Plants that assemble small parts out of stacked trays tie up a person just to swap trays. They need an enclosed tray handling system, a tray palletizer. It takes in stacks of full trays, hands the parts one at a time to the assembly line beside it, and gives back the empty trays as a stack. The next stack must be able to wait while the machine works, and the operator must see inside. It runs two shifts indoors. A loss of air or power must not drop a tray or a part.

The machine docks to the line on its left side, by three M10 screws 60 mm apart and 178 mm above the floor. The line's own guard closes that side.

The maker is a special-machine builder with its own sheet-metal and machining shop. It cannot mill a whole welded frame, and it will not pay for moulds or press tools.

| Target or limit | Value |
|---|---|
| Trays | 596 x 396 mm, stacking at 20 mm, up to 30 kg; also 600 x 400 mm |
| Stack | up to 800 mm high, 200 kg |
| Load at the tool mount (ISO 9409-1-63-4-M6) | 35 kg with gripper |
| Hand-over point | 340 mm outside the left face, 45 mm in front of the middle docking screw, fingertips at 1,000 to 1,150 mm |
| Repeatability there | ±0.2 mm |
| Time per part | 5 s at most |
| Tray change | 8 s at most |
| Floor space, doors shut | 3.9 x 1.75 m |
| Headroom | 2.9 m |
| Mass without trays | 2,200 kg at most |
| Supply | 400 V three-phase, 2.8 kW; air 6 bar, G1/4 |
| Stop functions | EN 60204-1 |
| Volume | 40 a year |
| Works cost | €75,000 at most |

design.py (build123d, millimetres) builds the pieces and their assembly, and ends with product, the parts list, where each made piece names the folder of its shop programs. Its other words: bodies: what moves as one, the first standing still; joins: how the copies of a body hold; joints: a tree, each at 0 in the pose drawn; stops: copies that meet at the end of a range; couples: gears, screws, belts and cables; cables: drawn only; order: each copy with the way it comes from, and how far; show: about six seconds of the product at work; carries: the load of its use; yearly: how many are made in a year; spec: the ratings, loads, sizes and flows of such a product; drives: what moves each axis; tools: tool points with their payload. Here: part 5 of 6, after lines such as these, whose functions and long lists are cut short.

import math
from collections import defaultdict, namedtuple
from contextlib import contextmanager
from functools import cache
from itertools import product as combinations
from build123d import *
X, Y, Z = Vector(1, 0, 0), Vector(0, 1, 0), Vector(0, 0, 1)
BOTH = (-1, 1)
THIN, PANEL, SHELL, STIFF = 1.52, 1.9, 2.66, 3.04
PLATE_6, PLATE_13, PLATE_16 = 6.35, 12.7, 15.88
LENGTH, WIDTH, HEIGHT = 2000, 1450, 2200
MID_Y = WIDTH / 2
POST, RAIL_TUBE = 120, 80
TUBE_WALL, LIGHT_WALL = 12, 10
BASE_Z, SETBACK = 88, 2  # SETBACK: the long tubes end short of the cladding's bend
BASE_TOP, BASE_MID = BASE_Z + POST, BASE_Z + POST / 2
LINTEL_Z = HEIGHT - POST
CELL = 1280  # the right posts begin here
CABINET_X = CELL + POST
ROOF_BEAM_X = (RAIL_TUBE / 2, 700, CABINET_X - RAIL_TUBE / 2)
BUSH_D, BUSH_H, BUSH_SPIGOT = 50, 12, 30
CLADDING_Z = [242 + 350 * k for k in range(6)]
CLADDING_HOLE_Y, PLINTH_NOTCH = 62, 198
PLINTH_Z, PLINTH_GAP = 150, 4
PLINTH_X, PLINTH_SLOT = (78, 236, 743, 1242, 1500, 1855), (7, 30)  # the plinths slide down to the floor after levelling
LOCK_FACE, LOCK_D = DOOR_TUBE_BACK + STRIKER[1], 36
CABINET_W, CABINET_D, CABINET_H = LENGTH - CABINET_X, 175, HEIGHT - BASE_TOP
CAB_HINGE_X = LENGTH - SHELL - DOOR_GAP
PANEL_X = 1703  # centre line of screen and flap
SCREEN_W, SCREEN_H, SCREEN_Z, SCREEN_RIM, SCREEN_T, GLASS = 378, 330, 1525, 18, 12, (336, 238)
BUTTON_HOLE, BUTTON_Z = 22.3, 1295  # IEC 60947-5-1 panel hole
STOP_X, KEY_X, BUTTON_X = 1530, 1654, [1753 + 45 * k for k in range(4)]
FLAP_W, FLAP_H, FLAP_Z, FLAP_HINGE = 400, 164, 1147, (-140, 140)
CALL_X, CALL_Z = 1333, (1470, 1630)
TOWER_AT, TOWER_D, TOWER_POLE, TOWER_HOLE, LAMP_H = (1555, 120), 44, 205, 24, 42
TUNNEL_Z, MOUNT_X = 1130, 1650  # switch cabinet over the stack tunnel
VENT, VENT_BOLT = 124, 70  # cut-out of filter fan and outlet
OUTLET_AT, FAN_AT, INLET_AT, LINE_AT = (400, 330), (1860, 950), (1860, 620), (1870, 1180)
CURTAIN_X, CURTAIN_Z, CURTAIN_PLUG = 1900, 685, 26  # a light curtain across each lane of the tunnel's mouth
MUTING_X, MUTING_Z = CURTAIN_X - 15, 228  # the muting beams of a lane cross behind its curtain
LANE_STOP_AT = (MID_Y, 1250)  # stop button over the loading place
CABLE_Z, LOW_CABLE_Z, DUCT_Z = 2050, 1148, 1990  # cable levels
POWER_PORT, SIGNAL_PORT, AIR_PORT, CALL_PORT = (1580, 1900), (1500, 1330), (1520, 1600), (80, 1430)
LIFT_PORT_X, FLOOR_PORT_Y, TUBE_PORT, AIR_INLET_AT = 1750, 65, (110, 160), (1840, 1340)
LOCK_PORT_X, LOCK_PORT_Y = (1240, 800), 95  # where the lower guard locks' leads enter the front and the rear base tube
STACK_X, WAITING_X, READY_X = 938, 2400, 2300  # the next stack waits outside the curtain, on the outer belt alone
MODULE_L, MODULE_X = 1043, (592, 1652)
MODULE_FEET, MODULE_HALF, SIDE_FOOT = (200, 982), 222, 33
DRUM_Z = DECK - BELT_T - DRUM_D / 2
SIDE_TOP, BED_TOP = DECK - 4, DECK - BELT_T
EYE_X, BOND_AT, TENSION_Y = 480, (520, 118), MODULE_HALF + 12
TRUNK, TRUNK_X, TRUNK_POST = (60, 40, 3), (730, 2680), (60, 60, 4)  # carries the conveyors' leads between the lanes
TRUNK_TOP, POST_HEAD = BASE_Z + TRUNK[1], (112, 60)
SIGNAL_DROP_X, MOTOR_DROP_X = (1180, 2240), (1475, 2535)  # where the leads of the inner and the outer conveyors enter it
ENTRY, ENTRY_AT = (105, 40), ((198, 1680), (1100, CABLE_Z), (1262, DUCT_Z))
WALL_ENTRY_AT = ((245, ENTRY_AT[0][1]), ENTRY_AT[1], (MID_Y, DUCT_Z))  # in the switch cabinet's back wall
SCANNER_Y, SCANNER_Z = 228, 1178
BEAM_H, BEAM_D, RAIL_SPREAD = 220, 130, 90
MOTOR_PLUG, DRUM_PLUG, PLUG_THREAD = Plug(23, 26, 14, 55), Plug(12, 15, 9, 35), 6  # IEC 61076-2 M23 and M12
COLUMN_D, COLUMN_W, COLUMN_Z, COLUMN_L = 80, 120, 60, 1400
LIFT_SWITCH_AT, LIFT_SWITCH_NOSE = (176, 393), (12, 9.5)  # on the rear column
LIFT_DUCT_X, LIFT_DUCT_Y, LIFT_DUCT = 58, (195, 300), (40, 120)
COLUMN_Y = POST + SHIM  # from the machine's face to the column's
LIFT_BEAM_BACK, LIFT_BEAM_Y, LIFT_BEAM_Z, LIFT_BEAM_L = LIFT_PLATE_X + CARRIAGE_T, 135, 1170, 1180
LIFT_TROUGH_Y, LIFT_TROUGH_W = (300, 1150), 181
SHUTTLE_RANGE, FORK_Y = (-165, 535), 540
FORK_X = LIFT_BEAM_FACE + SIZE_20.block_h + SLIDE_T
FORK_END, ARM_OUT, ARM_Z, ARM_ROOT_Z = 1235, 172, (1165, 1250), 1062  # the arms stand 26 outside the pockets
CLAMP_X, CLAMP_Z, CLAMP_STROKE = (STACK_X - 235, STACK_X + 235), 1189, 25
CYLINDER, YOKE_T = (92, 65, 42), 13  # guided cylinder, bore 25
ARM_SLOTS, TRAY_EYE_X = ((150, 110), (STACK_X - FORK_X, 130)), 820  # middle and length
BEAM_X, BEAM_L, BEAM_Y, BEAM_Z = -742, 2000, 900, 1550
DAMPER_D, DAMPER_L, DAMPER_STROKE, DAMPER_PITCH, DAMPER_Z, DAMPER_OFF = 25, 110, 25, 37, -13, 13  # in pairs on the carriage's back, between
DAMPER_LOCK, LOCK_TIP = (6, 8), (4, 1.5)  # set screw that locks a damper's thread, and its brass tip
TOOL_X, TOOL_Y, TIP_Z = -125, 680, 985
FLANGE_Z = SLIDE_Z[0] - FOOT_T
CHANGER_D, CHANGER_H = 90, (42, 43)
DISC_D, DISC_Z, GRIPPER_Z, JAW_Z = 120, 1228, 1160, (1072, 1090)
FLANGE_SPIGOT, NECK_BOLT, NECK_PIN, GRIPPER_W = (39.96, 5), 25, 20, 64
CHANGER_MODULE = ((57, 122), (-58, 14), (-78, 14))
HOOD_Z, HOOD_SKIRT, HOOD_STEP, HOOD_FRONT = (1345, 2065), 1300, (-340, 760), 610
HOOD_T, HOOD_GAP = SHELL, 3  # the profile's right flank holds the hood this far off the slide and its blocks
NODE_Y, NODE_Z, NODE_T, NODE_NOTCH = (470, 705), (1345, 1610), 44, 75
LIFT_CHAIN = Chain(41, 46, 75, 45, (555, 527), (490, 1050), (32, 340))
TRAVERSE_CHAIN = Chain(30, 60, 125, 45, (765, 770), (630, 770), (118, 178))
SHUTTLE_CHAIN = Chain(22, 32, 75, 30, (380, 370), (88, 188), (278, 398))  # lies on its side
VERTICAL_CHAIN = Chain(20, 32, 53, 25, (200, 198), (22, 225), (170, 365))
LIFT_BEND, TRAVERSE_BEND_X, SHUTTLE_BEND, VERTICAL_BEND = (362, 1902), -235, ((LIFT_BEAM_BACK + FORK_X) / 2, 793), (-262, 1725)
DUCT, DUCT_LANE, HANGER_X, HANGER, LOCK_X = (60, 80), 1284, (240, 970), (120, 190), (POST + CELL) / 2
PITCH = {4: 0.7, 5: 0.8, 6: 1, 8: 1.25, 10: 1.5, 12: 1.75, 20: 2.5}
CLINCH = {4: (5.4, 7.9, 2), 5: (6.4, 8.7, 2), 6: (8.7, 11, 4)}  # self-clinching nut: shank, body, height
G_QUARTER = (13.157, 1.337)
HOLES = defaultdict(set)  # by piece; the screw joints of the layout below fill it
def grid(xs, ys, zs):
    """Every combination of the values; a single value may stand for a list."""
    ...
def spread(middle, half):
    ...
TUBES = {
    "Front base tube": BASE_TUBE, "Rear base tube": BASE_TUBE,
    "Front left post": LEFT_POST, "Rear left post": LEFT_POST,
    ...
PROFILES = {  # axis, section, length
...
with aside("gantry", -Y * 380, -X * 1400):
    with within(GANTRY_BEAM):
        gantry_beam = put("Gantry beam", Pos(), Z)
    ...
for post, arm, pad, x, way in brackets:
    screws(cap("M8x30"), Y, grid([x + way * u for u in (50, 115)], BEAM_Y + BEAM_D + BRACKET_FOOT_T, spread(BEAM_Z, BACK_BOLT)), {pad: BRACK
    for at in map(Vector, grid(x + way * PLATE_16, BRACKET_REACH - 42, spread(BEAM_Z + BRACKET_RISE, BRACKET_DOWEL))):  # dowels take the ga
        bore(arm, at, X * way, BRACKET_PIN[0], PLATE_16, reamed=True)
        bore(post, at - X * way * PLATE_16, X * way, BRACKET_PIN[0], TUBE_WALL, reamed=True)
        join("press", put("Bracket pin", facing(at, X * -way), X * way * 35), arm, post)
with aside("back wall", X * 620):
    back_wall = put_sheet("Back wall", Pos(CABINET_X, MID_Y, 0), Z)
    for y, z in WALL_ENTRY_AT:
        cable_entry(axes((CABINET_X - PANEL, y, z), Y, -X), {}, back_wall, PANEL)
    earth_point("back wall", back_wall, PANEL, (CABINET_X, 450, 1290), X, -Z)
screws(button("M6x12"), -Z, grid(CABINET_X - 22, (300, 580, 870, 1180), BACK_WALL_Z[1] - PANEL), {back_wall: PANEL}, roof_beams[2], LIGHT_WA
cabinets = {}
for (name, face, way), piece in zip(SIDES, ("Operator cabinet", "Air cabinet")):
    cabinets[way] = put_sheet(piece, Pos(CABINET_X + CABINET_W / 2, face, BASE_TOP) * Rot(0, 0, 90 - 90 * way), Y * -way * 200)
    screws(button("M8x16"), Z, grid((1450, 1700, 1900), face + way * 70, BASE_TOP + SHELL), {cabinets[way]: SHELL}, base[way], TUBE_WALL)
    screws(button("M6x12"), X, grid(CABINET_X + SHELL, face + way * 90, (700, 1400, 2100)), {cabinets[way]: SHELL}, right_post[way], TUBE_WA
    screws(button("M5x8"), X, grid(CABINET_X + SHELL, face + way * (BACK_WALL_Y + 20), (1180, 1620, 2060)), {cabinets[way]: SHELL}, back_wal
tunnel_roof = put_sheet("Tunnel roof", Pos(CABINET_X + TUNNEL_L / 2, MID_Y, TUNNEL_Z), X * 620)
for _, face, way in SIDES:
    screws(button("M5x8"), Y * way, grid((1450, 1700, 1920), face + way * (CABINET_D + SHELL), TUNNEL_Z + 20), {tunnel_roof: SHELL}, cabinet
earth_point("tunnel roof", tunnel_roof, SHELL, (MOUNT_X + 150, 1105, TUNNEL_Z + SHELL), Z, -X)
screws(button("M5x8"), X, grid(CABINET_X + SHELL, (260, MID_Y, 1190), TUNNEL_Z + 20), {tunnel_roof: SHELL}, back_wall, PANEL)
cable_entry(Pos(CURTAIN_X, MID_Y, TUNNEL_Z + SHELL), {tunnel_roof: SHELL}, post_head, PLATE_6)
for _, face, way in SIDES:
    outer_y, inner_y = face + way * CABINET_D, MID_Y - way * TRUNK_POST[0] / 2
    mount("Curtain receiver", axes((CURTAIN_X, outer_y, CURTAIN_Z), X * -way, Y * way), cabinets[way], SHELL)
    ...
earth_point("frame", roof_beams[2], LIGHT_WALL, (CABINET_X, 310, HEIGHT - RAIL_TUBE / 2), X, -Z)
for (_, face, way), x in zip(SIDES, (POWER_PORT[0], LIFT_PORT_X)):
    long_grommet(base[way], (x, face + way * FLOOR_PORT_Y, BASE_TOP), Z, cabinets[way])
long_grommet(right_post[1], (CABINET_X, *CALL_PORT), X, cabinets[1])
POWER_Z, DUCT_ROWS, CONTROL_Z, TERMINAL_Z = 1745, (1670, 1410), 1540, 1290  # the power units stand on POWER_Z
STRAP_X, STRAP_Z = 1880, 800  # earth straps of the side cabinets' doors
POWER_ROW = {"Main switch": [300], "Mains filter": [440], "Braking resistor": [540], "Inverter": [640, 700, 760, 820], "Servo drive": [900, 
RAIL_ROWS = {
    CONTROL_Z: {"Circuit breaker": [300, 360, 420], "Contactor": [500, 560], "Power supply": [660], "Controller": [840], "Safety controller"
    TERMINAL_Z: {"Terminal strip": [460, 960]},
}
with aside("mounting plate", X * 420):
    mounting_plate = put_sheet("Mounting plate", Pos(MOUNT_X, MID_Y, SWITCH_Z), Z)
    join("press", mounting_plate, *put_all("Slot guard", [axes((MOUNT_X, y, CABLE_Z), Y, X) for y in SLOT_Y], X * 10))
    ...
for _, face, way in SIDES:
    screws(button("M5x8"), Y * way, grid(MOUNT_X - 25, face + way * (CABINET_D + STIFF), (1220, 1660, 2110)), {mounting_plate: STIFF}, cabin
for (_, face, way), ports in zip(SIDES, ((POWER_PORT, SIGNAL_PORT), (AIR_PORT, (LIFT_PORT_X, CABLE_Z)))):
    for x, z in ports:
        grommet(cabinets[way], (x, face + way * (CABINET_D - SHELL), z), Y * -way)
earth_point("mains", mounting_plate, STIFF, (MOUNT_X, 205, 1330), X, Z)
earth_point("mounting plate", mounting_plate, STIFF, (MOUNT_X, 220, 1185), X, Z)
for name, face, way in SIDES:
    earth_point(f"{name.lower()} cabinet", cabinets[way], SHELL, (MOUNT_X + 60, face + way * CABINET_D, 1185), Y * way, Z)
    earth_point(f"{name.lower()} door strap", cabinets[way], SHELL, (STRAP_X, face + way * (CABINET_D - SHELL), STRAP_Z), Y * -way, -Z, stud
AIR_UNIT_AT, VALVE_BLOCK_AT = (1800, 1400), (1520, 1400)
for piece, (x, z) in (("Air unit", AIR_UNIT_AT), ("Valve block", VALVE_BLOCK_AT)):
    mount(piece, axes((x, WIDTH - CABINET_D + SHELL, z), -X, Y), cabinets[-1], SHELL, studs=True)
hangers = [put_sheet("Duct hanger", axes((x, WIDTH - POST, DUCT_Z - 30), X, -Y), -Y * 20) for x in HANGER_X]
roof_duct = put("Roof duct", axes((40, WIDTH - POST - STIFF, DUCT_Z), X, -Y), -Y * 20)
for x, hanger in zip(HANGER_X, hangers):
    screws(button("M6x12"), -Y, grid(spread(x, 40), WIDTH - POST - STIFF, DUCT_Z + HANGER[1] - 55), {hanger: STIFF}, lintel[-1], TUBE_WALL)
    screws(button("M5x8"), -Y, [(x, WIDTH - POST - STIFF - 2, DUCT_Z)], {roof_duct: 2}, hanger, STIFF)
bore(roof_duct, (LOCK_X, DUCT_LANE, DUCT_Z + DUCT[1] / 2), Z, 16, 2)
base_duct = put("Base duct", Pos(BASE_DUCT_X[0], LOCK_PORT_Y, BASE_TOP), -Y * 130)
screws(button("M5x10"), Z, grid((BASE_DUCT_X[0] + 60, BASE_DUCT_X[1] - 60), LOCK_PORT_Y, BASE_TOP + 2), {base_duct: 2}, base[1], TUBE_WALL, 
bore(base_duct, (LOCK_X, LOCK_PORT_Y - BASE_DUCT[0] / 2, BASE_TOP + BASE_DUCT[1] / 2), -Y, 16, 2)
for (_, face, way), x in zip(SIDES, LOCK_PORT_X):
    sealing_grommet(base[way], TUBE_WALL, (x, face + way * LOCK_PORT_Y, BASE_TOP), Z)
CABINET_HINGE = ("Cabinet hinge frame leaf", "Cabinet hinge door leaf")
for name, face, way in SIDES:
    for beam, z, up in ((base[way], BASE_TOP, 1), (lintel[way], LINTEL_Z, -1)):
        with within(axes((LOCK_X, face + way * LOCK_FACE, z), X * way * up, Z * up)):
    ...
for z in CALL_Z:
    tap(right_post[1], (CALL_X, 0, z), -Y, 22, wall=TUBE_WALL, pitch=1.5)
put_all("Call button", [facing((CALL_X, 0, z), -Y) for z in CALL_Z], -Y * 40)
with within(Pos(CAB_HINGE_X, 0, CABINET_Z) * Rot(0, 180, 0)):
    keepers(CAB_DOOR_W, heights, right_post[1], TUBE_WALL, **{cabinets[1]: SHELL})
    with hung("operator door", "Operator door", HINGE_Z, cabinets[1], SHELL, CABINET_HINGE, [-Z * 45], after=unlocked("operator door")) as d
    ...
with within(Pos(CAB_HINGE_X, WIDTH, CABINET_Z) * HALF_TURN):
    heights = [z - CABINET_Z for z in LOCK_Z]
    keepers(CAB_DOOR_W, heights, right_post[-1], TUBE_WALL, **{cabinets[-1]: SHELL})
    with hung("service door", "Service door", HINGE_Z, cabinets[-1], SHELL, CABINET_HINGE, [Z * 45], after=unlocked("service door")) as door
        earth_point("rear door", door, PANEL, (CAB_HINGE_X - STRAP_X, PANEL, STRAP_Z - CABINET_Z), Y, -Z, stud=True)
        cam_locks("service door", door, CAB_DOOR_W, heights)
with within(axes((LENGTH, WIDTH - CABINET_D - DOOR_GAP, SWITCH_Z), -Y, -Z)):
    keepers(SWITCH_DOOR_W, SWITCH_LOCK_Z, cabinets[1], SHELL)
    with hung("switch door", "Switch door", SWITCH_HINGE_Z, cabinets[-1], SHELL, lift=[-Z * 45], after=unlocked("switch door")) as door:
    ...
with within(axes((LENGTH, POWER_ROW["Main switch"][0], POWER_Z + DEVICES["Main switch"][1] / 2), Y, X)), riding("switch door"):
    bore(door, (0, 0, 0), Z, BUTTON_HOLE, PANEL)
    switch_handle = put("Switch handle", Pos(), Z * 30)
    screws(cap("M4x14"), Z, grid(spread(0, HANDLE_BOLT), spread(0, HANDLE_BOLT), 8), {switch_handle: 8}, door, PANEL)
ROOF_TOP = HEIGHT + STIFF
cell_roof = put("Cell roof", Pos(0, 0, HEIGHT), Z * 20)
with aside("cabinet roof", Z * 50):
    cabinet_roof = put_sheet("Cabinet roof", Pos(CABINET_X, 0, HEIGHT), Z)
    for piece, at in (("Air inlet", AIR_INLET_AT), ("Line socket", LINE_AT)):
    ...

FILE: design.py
for x, beam in zip(ROOF_BEAM_X, roof_beams):
    screws(button("M6x12"), Z, grid(x, spread(MID_Y, 300), ROOF_TOP), {cell_roof: STIFF}, beam, LIGHT_WALL)
for name, face, way in SIDES:
    screws(button("M6x12"), Z, grid((60, 450, 850, 1230), face + way * POST / 2, ROOF_TOP), {cell_roof: STIFF}, lintel[way], TUBE_WALL)
    screws(button("M5x8"), Z, grid((1450, 1700, 1950), face + way * (CABINET_D - 23), ROOF_TOP), {cabinet_roof: STIFF}, cabinets[way], SHELL)
    put(f"{name} plinth", axes((0, face + SHELL * (way < 0), PLINTH_GAP), X, -Y), Y * -way * 20)
    screws(button("M6x12"), Y * -way, grid(PLINTH_X, face - way * SHELL, PLINTH_Z), {None: SHELL}, base[way], TUBE_WALL)
    cover = put(f"{name} cladding", Pos(0, face, BASE_Z), -X * 130)
    screws(button("M8x12"), -X, grid(-PANEL, face + way * CLADDING_HOLE_Y, CLADDING_Z), {cover: PANEL}, left_post[way], TUBE_WALL)
for piece, at, half, d in (("Filter fan", FAN_AT, VENT_BOLT, 0), ("Mains inlet", INLET_AT, 31, 50)):
    fitting = put(piece, Pos(*at, ROOF_TOP), Z * 70)
    screws(cap("M4x14"), Z, grid(spread(at[0], half), spread(at[1], half), ROOF_TOP + 8), {fitting: 8}, cabinet_roof, STIFF)
    if d:
        bore(cabinet_roof, (*at, ROOF_TOP), Z, d, STIFF)
with within(Pos(*TOWER_AT, ROOF_TOP)):
    pole = put("Tower pole", Pos(), Z * 20)
    put("Tower base", Pos(0, 0, TOWER_POLE))
    for k, piece in enumerate(("Green lamp", "Amber lamp", "Red lamp", "Tower cap")):
        put(piece, Pos(0, 0, TOWER_POLE + 24 + k * LAMP_H))
    bore(cabinet_roof, (0, 0, 0), Z, TOWER_HOLE, STIFF)
    screws(button("M5x12"), Z, grid(spread(0, 26), 0, 5), {pole: 5}, cabinet_roof, STIFF)


# ================================================================ cables and hoses
# Supply rails
#   400 V, 3 phases, 16 A: inlet on the roof > main switch, worked from outside the door > mains filter > three breakers of 10 A
#   400 V, 9 A: breaker 1 > contactor 1 > four servo drives (6 A, 18 A peak), with the braking resistor on their link
#   400 V, 5 A: breaker 2 > contactor 2 > four inverters (1.3 A)
#   24 V, 20 A: breaker 3 > power supply, each output fused > controller, safety controller, both terminal strips, fan,
#   and the servo drives' logic and brakes
#   earth: inlet > its own screw on the mounting plate > terminal strips > frame, both side cabinets, both roofs, back wall, switch door, each conveyor;
#   straps to the side cabinets' doors; the axes through their motors' cables
#   air, 6 bar: roof inlet > air unit > valve block > shutters, fork valve, valve node; the passages lie inside these bought units.
#   Pilot check valves keep the clamps shut, and a spring the gripper, when the air is dumped or lost.
#   The shutters rise with 6 bar and close with 2 bar, through throttles. A broken light curtain dumps the air, and leaves only their weight
# Drivers and inputs
#   shuttle motor (1.2 A), brake and encoder: drive 1, hybrid cable through base tube and lift chain
#   vertical motor (2.8 A), brake and encoder: drive 2, hybrid cable through the traverse chain
#   traverse motor (4.2 A), brake and encoder: drive 3; lift motor (4.2 A), brake, encoder and reference switch: drive 4, through the rear base tube
#   drum motors (0.5 A): inverters 1 to 4, through post and trunk, height scanner, tower, screen, buttons: controller, by the strips
#   shutter valves, dump valve and pressure switch: by strip 2; the shutters' position switches: safety controller, by the strips
#   clamp valves, their position switches and the tray sensor: fork valve, bus cable through lift and shuttle chains
#   changer, gripper valves and switches: valve node, bus cable through the traverse chain, leads through the vertical chain
#   both stop buttons, the four guard locks, each lane's light curtain and the line's stop circuit: safety controller, two channels, by the strips
#   switch of the line's guard, which goes with the machine: safety controller, two channels, through the line socket
#   a lane's muting arm: its curtain's receiver. The curtain is muted only while the lane's belts run and a stack breaks both crossed beams
# Stop, category 1 of EN 60204-1: the drives brake on their steepest ramp, and after 0.3 s the safety controller drops both contactors,
#   the torque-off inputs, the brakes' supply and the dump valve. When the mains fail, the spring brakes stop all four axes:
#   the traverse from 2 m/s with its full load in 0.2 m. The two dampers toward each end take the 242 J of a runaway that is still driven.
# The left face is open, and the gantry works beyond it: the guard of the line that docks there closes both in.
CABLES = []
POWER, SIGNAL, HOSE, EARTH = "black rubber", "#55585c plastic", "#7d8896 plastic", "#9cb428 plastic"


def cable(d, finish, *route):
    """A run through corners, each rounded to more than three diameters or to a fourth value.
    A name in the route is the body that carries the corners after it."""
    body, turns, through = "frame", [], []
    for item in route:
        if isinstance(item, str):
            body = item
        else:
            turns.append((body, Vector(item[:3]), item[3] if len(item) > 3 else 3 * d + 1.5))
    ways = [(b[1] - a[1]).normalized() for a, b in zip(turns, turns[1:])]
    for (body, at, radius), before, after in zip(turns, [ways[0], *ways], [*ways, ways[-1]]):
        lead = radius * math.tan(math.radians(before.get_angle(after)) / 2)
        for point, way in ((at - before * lead, before), (at + after * lead, after)):
            if not through or (point - Vector(through[-1][1])).length > 0.5:
                through.append([body, numbers(point), numbers(way)])
    CABLES.append({"d": d, "finish": finish, "through": through})


def round_bend(axis, chain, lane):
    """The two corners that take a cable round a chain's bend, from the fixed to the moving leg."""
    loop = place_of(f"{axis} chain loop-1")
    return [f"{axis.lower()} chain", *((*spot((way * chain.radius, lane, chain.radius), loop), chain.radius) for way in BOTH)]


# in the switch cabinet: from a device's top or bottom face, through a duct, to another
UPPER_DUCT, LOWER_DUCT = DUCT_ROWS
LANE_X = [MOUNT_X + 16 + 9 * k for k in range(7)]


def terminal(piece, number, duct_z, beside=0):
    """y and z of a device's terminals on the side toward a duct."""
    at = place_of(f"{piece}-{number}").position
    return at.Y + beside, at.Z + math.copysign((DEVICES.get(piece) or RAIL_DEVICES[piece])[1] / 2, duct_z - at.Z)


def wire(d, finish, duct_z, lane, start, end):
    (y0, z0), (y1, z1), x = terminal(*start[:2], duct_z, *start[2:]), terminal(*end[:2], duct_z, *end[2:]), LANE_X[lane]
    cable(d, finish, (x, y0, z0), (x, y0, duct_z), (x, y1, duct_z), (x, y1, z1))


switch_y, switch_z = terminal("Main switch", 1, HEIGHT)
cable(12, POWER, (*INLET_AT, ROOF_TOP - 30), (*INLET_AT, 2100), (MOUNT_X + 60, switch_y, 2100), (MOUNT_X + 60, switch_y, switch_z))
wire(8, POWER, UPPER_DUCT, 4, ("Main switch", 1), ("Mains filter", 1, -20))
for k in (1, 2, 3):
    wire(6, POWER, UPPER_DUCT, k - 1, ("Mains filter", 1, 20), ("Circuit breaker", k))
for k, (piece, number) in enumerate((("Contactor", 1), ("Contactor", 2), ("Power supply", 1))):
    wire(6, POWER, LOWER_DUCT, k, ("Circuit breaker", k + 1), (piece, number, -20 * (k == 2)))
wire(8, POWER, UPPER_DUCT, 5, ("Contactor", 1), ("Servo drive", 1, -20))
wire(6, POWER, UPPER_DUCT, 3, ("Contactor", 2), ("Inverter", 1, -20))
wire(6, POWER, UPPER_DUCT, 0, ("Braking resistor", 1), ("Servo drive", 1, -20))
for k in (1, 2, 3):
    wire(6, POWER, UPPER_DUCT, 5, ("Servo drive", k, 20), ("Servo drive", k + 1, -20))
    wire(6, POWER, UPPER_DUCT, 2 + k % 2, ("Inverter", k), ("Inverter", k + 1))
    wire(5, SIGNAL, UPPER_DUCT, 6, ("Servo drive", k, 20), ("Servo drive", k + 1, -20))
    wire(5, SIGNAL, UPPER_DUCT, 4 + 2 * (k % 2), ("Inverter", k), ("Inverter", k + 1))
wire(5, SIGNAL, UPPER_DUCT, 2, ("Controller", 1, -60), ("Inverter", 4))
wire(5, SIGNAL, UPPER_DUCT, 3, ("Controller", 1, 20), ("Servo drive", 1))
wire(5, SIGNAL, UPPER_DUCT, 2, ("Safety controller", 1), ("Servo drive", 4))
wire(5, SIGNAL, LOWER_DUCT, 5, ("Safety controller", 1, -20), ("Contactor", 1))
wire(5, SIGNAL, LOWER_DUCT, 6, ("Safety controller", 1, -20), ("Contactor", 2))
wire(6, POWER, LOWER_DUCT, 3, ("Power supply", 1, 20), ("Controller", 1, -60))
wire(6, POWER, LOWER_DUCT, 4, ("Power supply", 1, 20), ("Safety controller", 1))
wire(6, POWER, LOWER_DUCT, 0, ("Power supply", 1), ("Terminal strip", 1, 140))
wire(6, SIGNAL, LOWER_DUCT, 1, ("Controller", 1, -20), ("Terminal strip", 1, 160))
wire(6, SIGNAL, LOWER_DUCT, 0, ("Controller", 1, 20), ("Terminal strip", 2, -40))
wire(6, SIGNAL, LOWER_DUCT, 0, ("Safety controller", 1, 20), ("Terminal strip", 2, 140))
wire(5, SIGNAL, UPPER_DUCT, 4, ("Safety controller", 1, -40), ("Inverter", 4, 20))
wire(5, POWER, UPPER_DUCT, 1, ("Power supply", 1, 20), ("Servo drive", 1))
strip_ends = [y + way * RAIL_DEVICES["Terminal strip"][0] / 2 for y, way in zip(RAIL_ROWS[TERMINAL_Z]["Terminal strip"], (1, -1))]
for z, finish in zip((TERMINAL_Z - 12, TERMINAL_Z, TERMINAL_Z + 12), (EARTH, POWER, SIGNAL)):  # strip to strip: earth, 24 V, safety circuits
    cable(6, finish, *grid(LANE_X[1], strip_ends, z))
safety_y, safety_z = terminal("Safety controller", 1, HEIGHT, 25)
cable(6, SIGNAL, (MOUNT_X + 90, safety_y, safety_z), (MOUNT_X + 90, safety_y, safety_z + 24), (LINE_AT[0], safety_y, safety_z + 24), (*LINE_AT, safety_z + 24), (*LINE_AT, ROOF_TOP - 25))
supply_y, supply_z = terminal("Power supply", 1, HEIGHT)
cable(4, SIGNAL, (MOUNT_X + 95, supply_y, supply_z), (MOUNT_X + 95, supply_y, supply_z + 20), (FAN_AT[0], supply_y, supply_z + 20),
      (FAN_AT[0], supply_y, 2000), (FAN_AT[0], FAN_AT[1] - 55, 2080), (FAN_AT[0], FAN_AT[1] - 55, ROOF_TOP - 55))
strip_y, strip_z = terminal("Terminal strip", 1, 0)


def into_mouth(name, lead):
    """A corner in line with an earth terminal or a plug, and its mouth."""
    mouth, way = MOUTHS[name]
    return numbers(mouth + way * lead), numbers(mouth)


def under_strip(y, z):
    return (LANE_X[1], y, strip_z), (LANE_X[1], y, z)


cable(7, EARTH, (INLET_AT[0] + 15, INLET_AT[1], ROOF_TOP - 30), (INLET_AT[0] + 15, INLET_AT[1], 2120), (LANE_X[2], 240, 2120), (LANE_X[2], 205, 2050),
      (LANE_X[2], 205, 1480), *into_mouth("mains", 50))
for name, y, lead in (("front cabinet", 290, 37), ("mounting plate", 300, 25), ("rear cabinet", 1135, 37)):
    route = into_mouth(name, lead)
    cable(4, EARTH, *under_strip(y, route[0][2]), *route)
route = into_mouth("tunnel roof", 40)
cable(4, EARTH, *under_strip(route[0][1], 1200), (route[0][0], route[0][1], 1200), *route)
route = into_mouth("roof", 50)
cable(4, EARTH, *under_strip(1045, 1215), (route[0][0], 1045, 1215), (*route[0][:2], 1215), *route)
route = into_mouth("switch door", 120)
cable(4, EARTH, *under_strip(1020, 1200), (LENGTH - 120, 1020, 1200), (LENGTH - 120, 1245, 1200), "switch door", (LENGTH - 50, 1225, route[0][2]), *route)
y, z = LANE_STOP_AT
cable(5, SIGNAL, *under_strip(980, 1230), (LENGTH - 100, 980, 1230), (LENGTH - 100, 1245, 1230),
      "switch door", (LENGTH - 65, 1215, z + 25), (LENGTH - 65, y + 60, z + 25), (LENGTH - 65, y, z), (LENGTH - 45, y, z))
for name, _, way in SIDES:
    fixed, moving = (into_mouth(f"{name.lower()} {end}", 170) for end in ("door strap", "door"))
    door = "operator door" if way > 0 else "service door"
    cable(4, EARTH, *fixed[::-1], (CAB_HINGE_X - 40, fixed[0][1] - way * 60, STRAP_Z - 260), door, *moving)


def from_drive(piece, number):
    """Up from a drive's top face, to the level of the slots in the mounting plate."""
    y, z = terminal(piece, number, HEIGHT)
    return (MOUNT_X + 100, y, z), (MOUNT_X + 100, y, CABLE_Z)


def from_strip(y, x):
    """Down from a terminal strip and under the mounting plate, to a riser behind it."""
    return *under_strip(y, LOW_CABLE_Z), (x, y, LOW_CABLE_Z)


route = into_mouth("frame", 60)
cable(4, EARTH, *from_strip(route[0][1], CABINET_X + 25), (CABINET_X + 25, route[0][1], 2020), *route)
route = into_mouth("back wall", 40)
cable(4, EARTH, *from_strip(route[0][1], CABINET_X + 25), (CABINET_X + 25, route[0][1], 1190), *route)
for (_, face, way), sources in zip(SIDES, ((520, 560), (940, 890))):
    outer_y, top = face + way * CABINET_D, CURTAIN_Z + DEVICES["Curtain sender"][1] / 2
    for y, bar_y in zip(sources, (outer_y + way * CURTAIN_PLUG, MID_Y - way * (TRUNK_POST[0] / 2 + CURTAIN_PLUG))):
        cable(5, SIGNAL, *under_strip(y, 1180), (CURTAIN_X, y, 1180), (CURTAIN_X, bar_y, 1180), (CURTAIN_X, bar_y, top))
    half, y = DEVICES["Muting arm"][0] / 2, outer_y + way * 15
    cable(4, SIGNAL, (MUTING_X - 25, y, MUTING_Z + half), (MUTING_X - 25, y, MUTING_Z + 60), (CURTAIN_X - half, y, MUTING_Z + 60))

# air cabinet
AIR_Y, VALVE_TOP = WIDTH - CABINET_D + 40, VALVE_BLOCK_AT[1] + DEVICES["Valve block"][1] / 2
AIR_LEFT, AIR_TOP = AIR_UNIT_AT[0] - DEVICES["Air unit"][0] / 2, AIR_UNIT_AT[1] + DEVICES["Air unit"][1] / 2
cable(10, HOSE, (*AIR_INLET_AT, ROOF_TOP - 35), (*AIR_INLET_AT, AIR_TOP))
cable(10, HOSE, (AIR_LEFT, AIR_Y, AIR_UNIT_AT[1]), (VALVE_BLOCK_AT[0] + DEVICES["Valve block"][0] / 2, AIR_Y, AIR_UNIT_AT[1]))


def from_valves(column, row):
    """Up from the valve block and through a grommet into the room behind the mounting plate; returns the corners, x and z."""
    x, y, z = AIR_PORT[0] + 9 * column, AIR_Y + 10 * row, AIR_PORT[1] + 9 * row
    return [(x, y, VALVE_TOP), (x, y, z)], x, z

for (_, _, way), source in zip(LANES, (540, 875)):
    (start, x, z), ports, riser = from_valves(way, 1), CELL + SHELL + 50, CABINET_X + 18
    hose_y, closing_y, lead_y = (MID_Y - way * v for v in (14, 21, 28))
    cable(6, HOSE, *start, (x, hose_y, z), (x, hose_y, DUCT_Z), (ports, hose_y, DUCT_Z))
    (start, x, z), port_z = from_valves(0, int(way < 0)), DUCT_Z + 20
    cable(6, HOSE, *start, (x, closing_y, z), (x, closing_y, DUCT_Z), (ports + 48, closing_y, DUCT_Z), (ports + 12, closing_y, port_z), (ports, closing_y, port_z))
    cable(4, SIGNAL, *from_strip(source, riser), (riser, source, DUCT_Z), (riser, lead_y, DUCT_Z), (ports, lead_y, DUCT_Z))
start, x, z = from_valves(1, -1)
cable(6, SIGNAL, *from_strip(1120, x), (x, 1120, z), *start[::-1])
cable(5, SIGNAL, (AIR_LEFT, AIR_Y, AIR_UNIT_AT[1] + 30), (VALVE_BLOCK_AT[0] + DEVICES["Valve block"][0] / 2, AIR_Y, AIR_UNIT_AT[1] + 30))

# gantry
GANTRY_ENTRY_Y = ENTRY_AT[1][0]
RISER_X, TROUGH_Z, RUN_Z = CELL - 50, TRAVERSE_BEND_Z - TRAVERSE_CHAIN.radius, TRAVERSE_BEND_Z + TRAVERSE_CHAIN.radius
DROP_X, NODE_TOP = TRAVERSE_BEND_X + TRAVERSE_CHAIN.moving[1] + 45, NODE_Z[1]
plug = into_mouth("traverse motor", 0)[1]
cable(11, POWER, *from_drive("Servo drive", 3), (1580, POWER_ROW["Servo drive"][2], CABLE_Z), (1480, GANTRY_ENTRY_Y + 24, CABLE_Z),
      (plug[0], GANTRY_ENTRY_Y + 24, CABLE_Z), (plug[0], GANTRY_ENTRY_Y + 24, plug[2]), plug)


def along_traverse(lane):
    """Through the bulkhead, down into the trough and round the chain."""
    y = GANTRY_ENTRY_Y - 8 + lane
    return [(RISER_X, y, CABLE_Z), (RISER_X, y, 1840 - lane), (RISER_X, TROUGH_Y + lane, TROUGH_Z),
            *round_bend("Traverse", TRAVERSE_CHAIN, lane), "traverse", (DROP_X, TROUGH_Y + lane, RUN_Z)]


plug = into_mouth("vertical motor", 0)[1]
cable(11, POWER, *from_drive("Servo drive", 2), (1580, POWER_ROW["Servo drive"][1], CABLE_Z), (1480, GANTRY_ENTRY_Y - 24, CABLE_Z), *along_traverse(-16),
      (DROP_X, TROUGH_Y - 16, RUN_Z - 75), (DROP_X, plug[1], RUN_Z - 75), (DROP_X, *plug[1:]), plug)
start, x, z = from_valves(-1, -1)
for k, (finish, source) in enumerate(((SIGNAL, [*from_strip(GANTRY_ENTRY_Y - 8, 1430), (1430, GANTRY_ENTRY_Y - 8, CABLE_Z)]),
                                      (HOSE, [*start, (x, GANTRY_ENTRY_Y + 6, z), (1445, GANTRY_ENTRY_Y + 6, z + 150), (1445, GANTRY_ENTRY_Y + 6, CABLE_Z)]))):
    z = 1800 - 10 * k
    cable(6, finish, *source, *along_traverse(14 * k), (DROP_X, TROUGH_Y + 14 * k, z), (DROP_X, BEAM_Y - 15, z), (HOOD_STEP[0] + 22, BEAM_Y - 15, z),
          (HOOD_STEP[0] + 22, 675 + 15 * k, z), (HOOD_STEP[0] - 24, 675 + 15 * k, z), (HOOD_STEP[0] - 24, 675 + 15 * k, NODE_TOP))
for k, finish in enumerate((SIGNAL, HOSE, HOSE)):
    x, z, low = VERTICAL_BEND[0] + 8 * (k - 1), HOOD_PORT[1] - 2 - 8 * k, FLANGE_Z - 31 + 8 * k
    fixed_y, moving_y = spread(VERTICAL_BEND_Y, -VERTICAL_CHAIN.radius)
    cable(6, finish, "traverse", (HOOD_STEP[0] - HOOD_T, HOOD_PORT[0], z), (HOOD_STEP[0] + 22, HOOD_PORT[0], z), (HOOD_STEP[0] + 22, fixed_y, z), (x, fixed_y, z),
          *round_bend("Vertical", VERTICAL_CHAIN, 8 * (k - 1)), "vertical", (x, moving_y, low), (TOOL_X - 75, moving_y + 15, low),
          (TOOL_X + 100, moving_y + 15, low), (TOOL_X + 100, TOOL_Y + CHANGER_MODULE[1][1], low))
for x, finish in ((TOOL_X - 6, HOSE), (TOOL_X, SIGNAL), (TOOL_X + 6, HOSE)):
    cable(4, finish, "vertical", (x, TOOL_Y + CHANGER_D / 2, DISC_Z + 24), (x, TOOL_Y + 68, DISC_Z + 24), (x, TOOL_Y + 68, GRIPPER_Z - 20), (x, TOOL_Y + GRIPPER_W / 2, GRIPPER_Z - 20))

# lift motor and its reference switch
floor_y, (x, z), plug = WIDTH - FLOOR_PORT_Y, TUBE_PORT, into_mouth("lift motor", 0)[1]
cable(11, POWER, *from_drive("Servo drive", 4), (LIFT_PORT_X, floor_y, CABLE_Z), (LIFT_PORT_X, floor_y, z), (x, floor_y, z), (x, MID_Y + 220, z), (*plug[:2], z), plug)
(drive_y, drive_z), (switch_x, switch_z), y = terminal("Servo drive", 4, HEIGHT), LIFT_SWITCH_AT, WIDTH - COLUMN_Y - COLUMN_W - 14
cable(4, SIGNAL, (LIFT_PORT_X - 10, drive_y, drive_z), (LIFT_PORT_X - 10, drive_y, CABLE_Z), (LIFT_PORT_X - 10, floor_y, CABLE_Z), (LIFT_PORT_X - 10, floor_y, z + 10, 24),
      (x, floor_y, z + 10), (x, y, z + 10), (x, y, switch_z - 90), (switch_x, y, switch_z - 90), (switch_x, y, switch_z - DEVICES["Lift switch"][1] / 2))

# upper guard locks and height scanner
LOCK_LEAD_Z, LOCK_BACK, GAP_X = LINTEL_Z - 20, LOCK_FACE + LOCK_D, CELL + 80  # GAP_X: between shutters and back wall
y, z = GANTRY_ENTRY_Y - 1, CABLE_Z - 9
cable(5, SIGNAL, *from_strip(1060, 1420), (1420, 1060, 1900), (1420, y, 1980), (1420, y, z), (GAP_X, y, z), (GAP_X, y, DUCT_Z), (GAP_X, DUCT_LANE, DUCT_Z), (LOCK_X, DUCT_LANE, DUCT_Z),
      (LOCK_X, DUCT_LANE, LOCK_LEAD_Z), (LOCK_X, WIDTH - LOCK_BACK, LOCK_LEAD_Z))
y, z = WALL_ENTRY_AT[0]
cable(5, SIGNAL, *from_strip(800, 1430), (1430, 800, z + 5), (1430, y, z + 5), (GAP_X, y, z + 5), (GAP_X, 185, z + 5), (RISER_X, 185, z + 5), (RISER_X, 185, LOCK_LEAD_Z),
      (RISER_X, POST + 6, LOCK_LEAD_Z), (LOCK_X, POST + 6, LOCK_LEAD_Z), (LOCK_X, LOCK_BACK, LOCK_LEAD_Z))
cable(5, SIGNAL, *from_strip(575, 1440), (1440, 575, z - 5), (1440, y, z - 5), (GAP_X, y, z - 5), (GAP_X, 193, z - 5), (CELL - 28, 193, z - 5),
      (CELL - 28, 193, SCANNER_Z + DEVICES["Height scanner"][1] / 2))


def to_lower_lock(face, way, port_x, lock_port_x):
    """Down through a cabinet's floor, along the base tube and up to the lock's back."""
    port_y, y, low, high = face + way * (FLOOR_PORT_Y + 10.5), face + way * LOCK_PORT_Y, BASE_TOP - 32, BASE_TOP + BASE_DUCT[1] / 2
    return [(port_x, port_y, BASE_TOP + 50), (port_x, port_y, low), (port_x - 80, y, low), (lock_port_x, y, low), (lock_port_x, y, high),
            (LOCK_X, y, high), (LOCK_X, face + way * LOCK_BACK, high)]


x, y, z = SIGNAL_PORT[0], CABINET_D - 25, SIGNAL_PORT[1] - 10
cable(5, SIGNAL, *from_strip(322, x), (x, 322, z), (x, y, z), (x, y, 400), *to_lower_lock(*SIDES[0][1:], POWER_PORT[0], LOCK_PORT_X[0]))
x, y, z = AIR_PORT[0] + 9, WIDTH - y, AIR_PORT[1]
cable(5, SIGNAL, *from_strip(1078, x), (x, 1078, z), (x, y, z), (1675, y, z), (1675, y, 400), *to_lower_lock(*SIDES[1][1:], LIFT_PORT_X, LOCK_PORT_X[1]))

# conveyors: through the tunnel roof, down the post and along the trunk
for k, (module, (lane, lane_y, way)) in enumerate(((0, LANES[0]), (1, LANES[0]), (1, LANES[1]), (0, LANES[1]))):
    name, out = f"{lane} {('inner', 'outer')[module]} conveyor", BOTH[module]
    source_y, riser, low, x, y = POWER_ROW["Inverter"][k], 1542 + 12 * module, LOW_CABLE_Z - 5 + 10 * module, CURTAIN_X + out * 6, MID_Y - way * 4.5
    cable(8, POWER, *from_drive("Inverter", k + 1), (riser, source_y, CABLE_Z), (riser, source_y, 1450), (riser, y, 1300), (riser, y, low), (MOUNT_X + 60, y, low),
          (MOUNT_X + 140, y, low + 26), (x, y, low + 26), (x, y, BASE_Z + 16), (MOTOR_DROP_X[module], y, BASE_Z + 16), (MOTOR_DROP_X[module], y, DRUM_Z + 28),
          *into_mouth(f"{name} motor", 15))
    eye, y = (MODULE_X[module] + EYE_X, lane_y + way * (MODULE_HALF + STIFF + 7)), MID_Y - way * 10.7
    for j, (finish, end) in enumerate(((SIGNAL, [(*eye, TRUNK_TOP + 8), (*eye, BED_TOP - 28)]), (EARTH, into_mouth(name, 16)))):
        upper, rank = j != module, 2 * module + j
        x, drop_x, source_y, level = CURTAIN_X + out * (11 + 6 * upper), SIGNAL_DROP_X[module] + 5 * j, MID_Y - way * (91 + 14 * rank), 1196 + 6 * rank
        cable(4, finish, *under_strip(source_y, level), (x, source_y, level), (x, y, level), (x, y, BASE_Z + 9 + 5 * upper), (drop_x, y, BASE_Z + 9 + 5 * upper),
              (drop_x, y, end[0][2]), *end)


# shuttle motor and fork
def to_lift(lane):
    """Down the operator cabinet, along the base tube, through the lift duct, and up round the lift chain; lane: the place in the bundle."""
    x, y, z, top = POWER_PORT[0] + lane, FLOOR_PORT_Y, TUBE_PORT[1] - lane, POWER_PORT[1]
    leg_x, riser_y, chain_y, level = lift_chain_x() - LIFT_CHAIN.radius, POST + 36 + lane, LIFT_BEND[0] + lane, BASE_TOP + 42 - lane
    return [(x, CABINET_D - 50, top), (x, CABINET_D - 50, top - 100), (x, CABINET_D - 10, top - 250), (x, CABINET_D - 10, 500), (x, y, 350), (x, y, z),
            (TUBE_PORT[0], y, z), (TUBE_PORT[0], riser_y, z), (TUBE_PORT[0], riser_y, level), (LIFT_DUCT_X, riser_y + 20, level),
            (LIFT_DUCT_X, chain_y, level), (leg_x, chain_y, level), *round_bend("Lift", LIFT_CHAIN, lane), "lift"]


LEG_X, BEAM_TOP, BEHIND_X, VALVE_X = lift_chain_x() + LIFT_CHAIN.radius, LIFT_BEAM_Z + BEAM_H / 2, LIFT_BEAM_BACK - 30, FORK_X + 28
(x, z), plug = POWER_PORT, into_mouth("shuttle motor", 80)
(plug_x, plug_y, low), top = plug[0], BEAM_TOP + 12
cable(9, POWER, *from_drive("Servo drive", 1), (x - 8, POWER_ROW["Servo drive"][0], CABLE_Z), (x - 8, POWER_ROW["Servo drive"][0], z), *to_lift(-8),
      (LEG_X, LIFT_BEND[0] - 8, top), (LEG_X, plug_y + 60, top), (plug_x, plug_y + 60, top), (plug_x, plug_y + 60, low), *plug)
start, air_x, air_z = from_valves(0, -1)
for k, (finish, source) in enumerate(((SIGNAL, [*from_strip(500, x + 2), (x + 2, 500, z)]), (HOSE, [*start, (air_x, 1000, air_z), (x + 10, 1000, air_z), (x + 10, 1000, z)]))):
    lane, back_y, top, level, valve_y = 2 + 8 * k, 490 + 8 * k, BEAM_TOP + 22 + 8 * k, SHUTTLE_BEND_Z + 8 - 8 * k, FORK_Y - 35 + 10 * k
    (fixed_x, moving_x), exit_y = spread(SHUTTLE_BEND[0], SHUTTLE_CHAIN.radius), SHUTTLE_BEND[1] - SHUTTLE_CHAIN.moving[1] - 25
    cable(6, finish, *source, *to_lift(lane), (LEG_X, LIFT_BEND[0] + lane, top), (LEG_X, back_y, top), (BEHIND_X, back_y, top), (BEHIND_X, back_y, level),
          (BEHIND_X, LIFT_TROUGH_Y[0] - 22, level), (fixed_x, LIFT_TROUGH_Y[0] - 22, level), *round_bend("Shuttle", SHUTTLE_CHAIN, SHUTTLE_BEND_Z - level),
          "shuttle", (moving_x, exit_y, level), (VALVE_X, exit_y, level), (VALVE_X, valve_y, level), (VALVE_X, valve_y, FORK_VALVE_Z - DEVICES["Fork valve"][1] / 2))
PORTS = [(x + port, 30, 8) for x in CLAMP_X[::-1] for port in (16, -16)]  # along the arm, out from it, above the cylinder
for way, (k, (x, out, rise)) in combinations(BOTH, enumerate(PORTS + [(x, 12, 0) for x in CLAMP_X[::-1]])):
    z, turn = FORK_VALVE_Z + (11 - 5 * k if rise else 5 * k - 4), FORK_X + 115 + 14 * k
    level = ARM_Z[1] - 3 - 5 * (k if rise else k - len(PORTS))
    inside, outside = FORK_Y + way * (ARM_OUT - PLATE_13 - 6), FORK_Y + way * (ARM_OUT + out)
    cable(4 if rise else 3, HOSE if rise else SIGNAL, "shuttle", (VALVE_X, FORK_Y + way * DEVICES["Fork valve"][0] / 2, z), (VALVE_X, inside, z), (turn, inside, z),
          (turn, outside, z), (turn, outside, level), (x, outside, level), (x, outside, CLAMP_Z + CYLINDER[2] / 2 + rise))
inside, outside, z = FORK_Y + ARM_OUT - PLATE_13 - 6, FORK_Y + ARM_OUT + 18, CLAMP_Z + 12
cable(4, SIGNAL, "shuttle", (VALVE_X, FORK_Y + DEVICES["Fork valve"][0] / 2, CLAMP_Z), (VALVE_X, inside, CLAMP_Z), (CLAMP_X[0], inside, CLAMP_Z), (TRAY_EYE_X, inside, z),
      (STACK_X - 35, inside, z), (STACK_X - 35, outside, z), (TRAY_EYE_X + DEVICES["Tray sensor"][1] / 2, outside, z))


# operator cabinet
def to_operator(k):
    """From strip 1 through a grommet into the operator cabinet; returns the corners, and x and z there."""
    x, z = SIGNAL_PORT[0] + 8 * k - 16, SIGNAL_PORT[1]
    return [*from_strip(340 + 20 * k, x), (x, 340 + 20 * k, z)], x, z


start, x, z = to_operator(0)
cable(4, SIGNAL, *start, (x, CALL_PORT[0], z), (x, *CALL_PORT), (CALL_X + 5, *CALL_PORT), (CALL_X + 5, CALL_PORT[0], CALL_Z[0] - 5), (CALL_X + 5, 35, CALL_Z[0] - 5))
cable(4, SIGNAL, (CALL_X, 35, CALL_Z[0] + 5), (CALL_X, 60, CALL_Z[0] + 5), (CALL_X, 60, CALL_Z[1]), (CALL_X, 35, CALL_Z[1]))
start, x, z = to_operator(1)
cable(5, SIGNAL, *start, (x, 150, z), (x, 150, 1700), (*TOWER_AT, 1760), (*TOWER_AT, ROOF_TOP + TOWER_POLE))
DOOR_LEADS = ((STOP_X, 45, BUTTON_Z), (BUTTON_X[-1], 45, BUTTON_Z + 5), (PANEL_X, 55, SCREEN_Z - 120))  # stop button, buttons, screen
for k, (end_x, back, end_z) in enumerate(DOOR_LEADS):
    start, x, z = to_operator(4 - k)
    hinge_x, wall_y, door_y = CAB_HINGE_X - 40 - 8 * k, 150 - 8 * k, 95 - 8 * k
    cable(5, SIGNAL, *start, (x, wall_y, z), (hinge_x, wall_y, z), (hinge_x, wall_y, z + 500),
          "operator door", (hinge_x, door_y, z + 500), (hinge_x, door_y, end_z), (end_x, door_y, end_z), (end_x, back, end_z))
for x0, x1 in zip([KEY_X, *BUTTON_X], BUTTON_X):
    cable(3, SIGNAL, "operator door", (x0 + 5, 45, BUTTON_Z - 4), (x0 + 5, 58, BUTTON_Z - 4), (x1 - 5, 58, BUTTON_Z - 4), (x1 - 5, 45, BUTTON_Z - 4))
x, z = PANEL_X - FLAP_W / 2 - 30, FLAP_Z - FLAP_H / 2 + 40
cable(3, SIGNAL, "operator door", (PANEL_X - SCREEN_W / 2 + SCREEN_RIM + 2, 40, SCREEN_Z - 120), (x, 40, SCREEN_Z - 120), (x, 40, z), (x + 70, 40, z),
      "keyboard flap", (PANEL_X - 60, 12, z - 15), (PANEL_X, 12, z - 15), (PANEL_X, 12, z + 4))


# ================================================================ product
LIGHT, DARK, PLINTH = "#d2d2d2 paint", "#404040 paint", "#808183 paint"  # powder coat
ANODISED, BLACK, GREY = "aluminium", "black plastic", "#9a9da2 plastic"
S235, DC01, STAINLESS = "mild steel S235", "steel DC01", "stainless steel 304"
PLATE_ALLOY, SHEET_ALLOY, PROFILE_ALLOY = "aluminium 6061-T6", "aluminium 5052-H32", "aluminium 6063-T6"


def made(material, finish, *names, **more):
    return {name: {"folder": name.lower().replace(" ", "_"), "material": material, "finish": finish, **more} for name in names}


def bought(trade_name, material, finish, *names, **more):
    """The pieces of one bought unit; a name may come with its grams. Tapped holes are listed from the layout."""
    pieces = {}
    for name, grams in (n if isinstance(n, tuple) else (n, 0) for n in names):
        tapped = [{"male": False, "d": h.d, "pitch": h.pitch, "from": h.at, "to": numbers(Vector(h.at) - Vector(h.out) * h.thread)} for h in sorted(HOLES[name]) if h.pitch]
        pieces[name] = {"bought": trade_name, "material": material, "finish": finish, **({"grams": grams} if grams else {}), **({"threads": tapped} if tapped else {}), **more}
    return pieces


def threaded(d, pitch, start, end, male=True):
    return [{"male": male, "d": d, "pitch": pitch, "from": [0, 0, start], "to": [0, 0, end]}]


PIECES = {
    **made(S235, LIGHT, *TUBES, "End angle", "Base end plate", "Outrigger flange", "Bracket arm", "Bracket foot", "Duct hanger", "Post head"),
    **made(S235, LIGHT, "Foot bush", threads=threaded(20, 2.5, -BUSH_H, TUBE_WALL, male=False)),
    **made(DC01, DARK, "Front cladding"),
    **made(DC01, PLINTH, "Front plinth", "Rear plinth"),
    **made(DC01, "#55565a paint", "Shutter", "Shutter stiffener"),
    **made(DC01, "#8e908f paint", "Bulkhead", "Cell roof"),
    **made(DC01, LIGHT, "Rear cladding", "Cabinet roof", "Door leaf", "Operator door", "Service door", "Switch door", "Keyboard flap", "Keyboard box",
           "Operator cabinet", "Air cabinet", "Tunnel roof"),
    **made("galvanised steel DX51D", "zinc steel", "Mounting plate", "Back wall", "Shutter track", "Front conveyor side", "Rear conveyor side"),
    **made("steel C45", "zinc steel", "Stop bar"),
    **made(S235, "zinc steel", "Lock cam", "Idler washer", "Drum tube", "Drum hub", "Shaft plate"),
    **made("steel C45", "blackened steel", "Damper holder"),
    **made("steel C45", "steel", "Drum axle", "Cross shaft"),
    **made("free-cutting steel 11SMnPb30", "blackened steel", "Idler pin", "Idler foot", "Spacer"),
    **made(STAINLESS, "stainless steel", "Slider bed", "Bed rib", "Stack stop", "Nip guard", "Tray finger", "Shuttle chain bracket", "Traverse chain bracket"),
    **made("alloy steel 42CrMo4", "nickel", "Gripper finger"),
    **made("acetal (POM)", BLACK, "Tray pad", "Shutter shoe"),
    **made("PC", "clear", "Pane"),
    **made("HDPE", "#c8c8c4 plastic", "Side guide"),
    **made(PROFILE_ALLOY, ANODISED, *PROFILES, "Column angle"),
    **made(SHEET_ALLOY, ANODISED, "Traverse cover", "Shuttle cover", "Column cover", "Chain mast", "Chain post", "Lift trough", "Clamp cover", "Gantry hood"),
    **made(PLATE_ALLOY, ANODISED, "Lock keeper", "Gearbox plate", "Idler roller", "Lift dog", "Shuttle dog", "Traverse dog", "Stop block", "Front lift plate",
           "Rear lift plate", "Shuttle plate", "Fork arm", "Fork tie", "Beam end plate", "Carriage plate", "Bearing plate", "Motor plate", "Nut housing",
           "Slide plate", "Tool flange", "Gripper neck", "Belt clamp", "Column cap", "Lift beam cap"),
    **made(PLATE_ALLOY, "black anodised aluminium", "Gripper disc"),

    **{name: {"bought": ("ISO4762 " if name.startswith("Cap") else "ISO7380 ") + name.split()[-1], "finish": "zinc steel"} for name in PLACES if " screw M" in name},
    "Foot nut": {"bought": "ISO4035 M20"}, "Stud nut": {"bought": "ISO7040 M5"}, "Stud": {"bought": "STUD M5x15"}, "Set screw": {"bought": "ISO4026 M5x6"},
    "Pulley pin": {"bought": "ISO2338 8x50"}, "Hub pin": {"bought": "ISO2338 8x40"}, "Flange pin": {"bought": "ISO2338 6x16"}, "Bracket pin": {"bought": "ISO2338 12x28"},
    **{f"Clinch nut M{d}": {"bought": f"CLINCH M{d}"} for d in CLINCH},
    **bought("diamond locating pin with shoulder, head 6 f7, shank 4 p6", "hardened steel", "steel", "Diamond pin"),
    **bought("wide washer ISO 7093 M5", "steel", "zinc steel", "Stud washer"),
    "Conveyor washer": {"bought": "ISO7089 M8", "finish": "zinc steel"},
    **bought("pack of slotted machinery shims 25 x 25, slot 9, 3 in all", "stainless steel", "stainless steel", "Shim pack"),
    **bought("ribbed tube plug 120 x 80", "HDPE", "#d2d2d2 plastic", "Outrigger plug"),
    **bought("ribbed tube plug 60 x 40", "HDPE", BLACK, "Trunk plug"),
    **bought("crimp ring terminal M5, earth lug", "copper", "tin", "Ring terminal"),
    **{f"Bearing {size} {race}": {"bought": f"BEARING {size}"} for size in (6002, 6004) for race in ("inner", "outer")},
    **bought("levelling foot M20 x 95, pad 100", "steel", "#55585c paint", "Levelling foot", threads=threaded(20, 2.5, 38, 120)),
    **bought("polyurethane buffer 20 x 25, 95 Shore A, with stud M6", "polyurethane rubber", "black rubber", "Buffer", threads=threaded(6, 1, 0, -10)),
    **bought("hydraulic shock absorber M25 x 1.5, stroke 25, 200 J, integral stop", "steel", "blackened steel", ("Damper", 330),
             threads=threaded(DAMPER_D, 1.5, -DAMPER_STROKE, -DAMPER_STROKE - DAMPER_L)),
    **bought("socket set screw M6 x 8 with brass tip", "steel", "blackened steel", "Damper set screw",
             threads=threaded(DAMPER_LOCK[0], PITCH[DAMPER_LOCK[0]], 0, LOCK_TIP[1] - DAMPER_LOCK[1])),
    **bought("linear ball guide, profile rail size 25", "hardened steel", "steel", "Traverse rail", "Lift rail", "Guide block 25"),
    **bought("linear ball guide, profile rail size 20", "hardened steel", "steel", "Shuttle rail", "Vertical rail", "Guide block 20"),
    **bought("toothed belt 32 AT10, steel cord, 3.8 m", "TPU", "#6c6f73 plastic", "Traverse belt"),
    **bought("toothed belt 32 AT10, steel cord, 2.1 m", "TPU", "#6c6f73 plastic", "Shuttle belt"),
    **bought("toothed belt 32 AT10, steel cord, 2.7 m", "TPU", "#6c6f73 plastic", "Lift belt"),
    **bought("antistatic conveyor belt 380 x 2170, endless", "TPU", "#26282a plastic", "Conveyor belt"),
    **bought("timing pulley AT10, 20 teeth, bore 20 with keyway", "aluminium", ANODISED, "Drive pulley"),
    **bought("timing pulley AT10, 20 teeth, bore 25", "aluminium", ANODISED, "Lift pulley"),
    **bought("two-bolt flange ball bearing unit UFL005, bore 25, sealed, locking collar", "steel", "steel", "Flange bearing", "Bearing insert"),
    **bought("energy chain 41 x 46, radius 75", "PA6", BLACK, "Lift chain fixed end", "Lift chain loop", "Lift chain moving end"),
    **bought("energy chain 30 x 60, radius 125", "PA6", BLACK, "Traverse chain fixed end", "Traverse chain loop", "Traverse chain moving end"),
    **bought("energy chain 22 x 32, radius 75, for side mounting", "PA6", BLACK, "Shuttle chain fixed end", "Shuttle chain loop", "Shuttle chain moving end"),
    **bought("energy chain 20 x 32, radius 53", "PA6", BLACK, "Vertical chain fixed end", "Vertical chain loop", "Vertical chain moving end"),
    **bought("servo motor 400 V 1500 W, 4.8 Nm, flange 100, absolute encoder, 24 V brake 9 Nm", "steel", "#3a3c40 paint", ("Traverse motor", 5300), ("Traverse rotor", 1600)),
    **bought("servo motor 400 V 1500 W, 4.8 Nm, flange 100, absolute encoder, 24 V brake 9 Nm", "steel", "#9a9ea6 paint", ("Lift motor", 6600), ("Lift rotor", 2200)),
    **bought("servo motor 400 V 1000 W, 3.2 Nm, flange 80, absolute encoder, 24 V brake 4.5 Nm", "steel", "#3a3c40 paint", ("Vertical motor", 2800), ("Vertical rotor", 800)),
    **bought("servo motor 400 V 400 W, 1.3 Nm, flange 60, absolute encoder, 24 V brake 2 Nm", "steel", "#3a3c40 paint", ("Shuttle motor", 1450), ("Shuttle rotor", 380)),
    **bought("angled hybrid plug M23, 400 V 18 A", "zinc", "nickel", ("Motor plug", 170), threads=threaded(MOTOR_PLUG.thread, 1, 0, -PLUG_THREAD)),
    **bought("angled power plug M12, 400 V 12 A", "PA6 V0", BLACK, "Drum motor plug", threads=threaded(DRUM_PLUG.thread, 1, 0, -PLUG_THREAD)),
    **bought("planetary gearbox 5:1, size 90, low backlash, taper roller output bearings for 5500 N at the pulley, clamping hub", "steel", ANODISED, ("Traverse gearbox", 3300), "Traverse gear input", "Traverse gear output"),
    **bought("right-angle planetary gearbox 10:1, size 70, taper roller output bearings for 3200 N at the pulley, clamping hub", "steel", ANODISED, ("Shuttle gearbox", 2000), "Shuttle gear input", "Shuttle gear output"),
    **bought("hypoid gearbox 10:1, hollow shaft 25, clamping hub", "steel", "#9a9ea6 paint", ("Lift gearbox", 11000), "Lift gear input", "Lift gear output"),
    **bought("ball screw 20 x 20 with flanged nut and wipers", "hardened steel", "steel", "Ball screw", "Ball nut"),
    **bought("fixed support unit, paired angular-contact ball bearings, bore 15, lock nut", "steel", "blackened steel", "Screw support", "Support sleeve"),
    **bought("bellows coupling 15 / 19 with clamping hubs", "aluminium", ANODISED, "Coupling"),
    **bought("geared drum motor 80 x 432, crowned, 400 V 140 W, 0.15 m/s, thermal protector", "steel", "steel", ("Drum motor shaft", 6000), ("Drum motor shell", 4500)),
    **bought("guided pneumatic cylinder 25 x 25 with position switches", "aluminium", ANODISED, "Clamp cylinder", "Clamp yoke"),
    **bought("guided rodless pneumatic cylinder 25 x 900, double-acting, both ports at one end, with position switches", "aluminium", ANODISED, ("Shutter cylinder", 4200), "Shutter slider"),
    **bought("automatic tool changer 63 with valve and signal module", "aluminium", ANODISED, ("Changer master", 1300), "Changer tool side"),
    **bought("parallel gripper 125 with double-acting pneumatic cylinder, stroke 10 a jaw, holding spring, position switches", "aluminium", "#8d9197 paint", "Gripper", "Gripper jaw"),
    **bought("stacking tray 600 x 400, antistatic", "PP", "#4f82d0 plastic", ("Tray", 1200), prop=True),
    **bought("concealed weld-on hinge, 105 degrees", "steel", "zinc steel", "Hinge frame leaf", "Hinge door leaf"),
    **bought("concealed weld-on hinge, 105 degrees, tapped foot", "steel", "zinc steel", *CABINET_HINGE),
    **bought("concealed weld-on torque hinge, 105 degrees, 3 Nm", "steel", "zinc steel", "Torque hinge frame leaf", "Torque hinge flap leaf"),
    **bought("bar handle 115", "stainless steel", "stainless steel", "Door handle"),
    **bought("coded striker for a magnetic guard lock", "steel", "zinc steel", "Door striker"),
    **bought("magnetic guard lock 24 V 8 W, 1000 N, two channels", "aluminium", GREY, ("Door lock", 900)),
    **bought("self-adhesive foam sealing strip 12 x 4.2, 3.3 m", "EPDM foam", "black rubber", "Door seal"),
    **bought("self-adhesive foam sealing strip 12 x 4.2, 1.1 m", "EPDM foam", "black rubber", "Jamb seal"),
    **bought("push-to-open latch, throw 20 with 50 N", "PA6", GREY, "Flap latch"),
    **bought("quarter-turn lock 22, double bit", "zinc", "#77797c paint", "Cam lock", threads=threaded(22, 1.5, 0, -35)),
    **bought("quarter-turn lock 22, double bit", "zinc", "#55575a paint", "Lock spindle"),
    **bought("panel nut M22 x 1.5", "brass", "zinc steel", "Panel nut", threads=threaded(22, 1.5, 0, 6, male=False)),
    **bought("emergency stop button 22, 24 V, two channels", "PC", "#c01818 plastic", "Stop button", threads=threaded(22, 1.5, 0, -45)),
    **bought("emergency stop button 22, 24 V, two channels", "PC", "#e8c818 plastic", "Stop collar"),
    **bought("key switch 22, 24 V", "PC", "#77797c plastic", "Key switch", threads=threaded(22, 1.5, 0, -45)),
    **bought("push button 22, 24 V", "PC", "#77797c plastic", "Push button", threads=threaded(22, 1.5, 0, -45)),
    **bought("door request push button 22, 24 V", "PC", "#48494c plastic", "Call button", threads=threaded(22, 1.5, 0, -35)),
    **bought("touch panel 15 inch, 24 V 40 W", "aluminium", "#2c2c2e paint", ("Screen bezel", 5000)),
    **bought("touch panel 15 inch, 24 V 40 W", "glass", "#5a6078 plastic", "Screen glass"),
    **bought("industrial keyboard, USB", "ABS", "#3a3c40 plastic", "Keyboard"),
    **bought("signal tower 24 V 3 W", "aluminium", ANODISED, "Tower pole"),
    **bought("signal tower 24 V 3 W", "PC", BLACK, "Tower base", "Tower cap"),
    **bought("signal tower 24 V 3 W", "PC", "#62d030 plastic", "Green lamp"),
    **bought("signal tower 24 V 3 W", "PC", "#c07818 plastic", "Amber lamp"),
    **bought("signal tower 24 V 3 W", "PC", "#b82828 plastic", "Red lamp"),
    **bought("filter fan 24 V 6 W, cut-out 124", "ABS V0", "#c4c6c4 plastic", ("Filter fan", 600)),
    **bought("outlet filter, cut-out 124", "ABS V0", "#c4c6c4 plastic", "Outlet filter"),
    **bought("mains inlet plug IEC 60309, 400 V 16 A, five poles", "PA6 V0", "#b82828 plastic", "Mains inlet"),
    **bought("panel socket 22, 12 poles, 24 V, for the line's signals and stop circuit", "brass", "zinc steel", "Line socket", threads=threaded(22, 1.5, 0, -25)),
    **bought("safety light curtain 24 V 3 W, 800 high, sender", "aluminium", "#d8b818 paint", ("Curtain sender", 750)),
    **bought("safety light curtain 24 V 4 W, 800 high, receiver with muting", "aluminium", "#d8b818 paint", ("Curtain receiver", 750)),
    **bought("muting arm with two crossed photocell beams, 24 V 2 W", "aluminium", "#d8b818 paint", ("Muting arm", 300)),
    **bought("muting arm with two reflectors", "aluminium", "#d8b818 paint", "Muting reflector"),
    **bought("edge guard strip, 0.65 m", "TPE", "black rubber", "Slot guard"),
    **bought("cable entry frame with grommets", "PA6", "#38393b plastic", "Cable entry"),
    **bought("open cable grommet 50", "TPE", "black rubber", "Grommet"),
    **bought("open cable grommet 35, for walls to 15", "TPE", "black rubber", "Long grommet"),
    **bought("sealing cable grommet 16, for walls to 12", "TPE", "black rubber", "Sealing grommet"),
    **bought("bulkhead air fitting G1/4", "brass", "zinc steel", "Air inlet", threads=threaded(22, 1.5, 0, -35) + threaded(*G_QUARTER, 14, 2, male=False)),
    **bought("diffuse photocell sensor 24 V, plug M8", "ABS", "#2f4f8f plastic", "Photocell"),
    **bought("wiring duct 60 x 80", "PVC", BLACK, "Roof duct"),
    **bought("wiring duct 76 x 45", "PVC", GREY, "Base duct"),
    **bought("slotted wiring duct 120 x 40", "PVC", "#5c5f63 plastic", "Lift duct"),
    **bought("slotted wiring duct 80 x 60", "PVC", GREY, "Cabinet duct"),
    **bought("top hat rail 35 x 7.5", "steel", "zinc steel", "Din rail"),
    **bought("servo drive 400 V 6 A, 18 A peak, safe torque off, brake output", "ABS V0", "#44474c plastic", ("Servo drive", 2900)),
    **bought("frequency inverter 400 V 1.3 A, safe torque off", "ABS V0", "#44474c plastic", ("Inverter", 1100)),
    **bought("mains filter 400 V 16 A", "steel", "zinc steel", ("Mains filter", 1600)),
    **bought("braking resistor 100 ohm with thermal cut-out", "aluminium", ANODISED, ("Braking resistor", 900)),
    **bought("main switch 400 V 25 A with extension shaft", "PA6 V0", GREY, ("Main switch", 600)),
    **bought("door coupling handle 66, lockable", "PA6 V0", "#b82828 plastic", "Switch handle"),
    **bought("air service unit G1/4: lockable valve, filter regulator, dump valve 24 V, pressure switch", "aluminium", "#6f87a8 paint", ("Air unit", 2400)),
    **bought("solenoid valve block 24 V, two 5/2 valves with exhaust throttles and 2 bar regulators for closing", "aluminium", ANODISED, ("Valve block", 1900)),
    **bought("laser height scanner 24 V 4 W", "aluminium", "#7f8e98 paint", ("Height scanner", 900)),
    **bought("inductive reference switch 24 V, all metals to 6", "ABS", "#55585c plastic", "Lift switch"),
    **bought("laser distance sensor 24 V 1 W, 30 to 500, to 0.2", "ABS", "#2f4f8f plastic", ("Tray sensor", 70)),
    **bought("two solenoid valves 5/2 with pilot check valves, regulator and input module, 24 V", "aluminium", ANODISED, ("Fork valve", 650)),
    **bought("solenoid valve terminal with fieldbus node, 24 V", "aluminium", "#8e9aa6 paint", ("Valve node", 2600)),
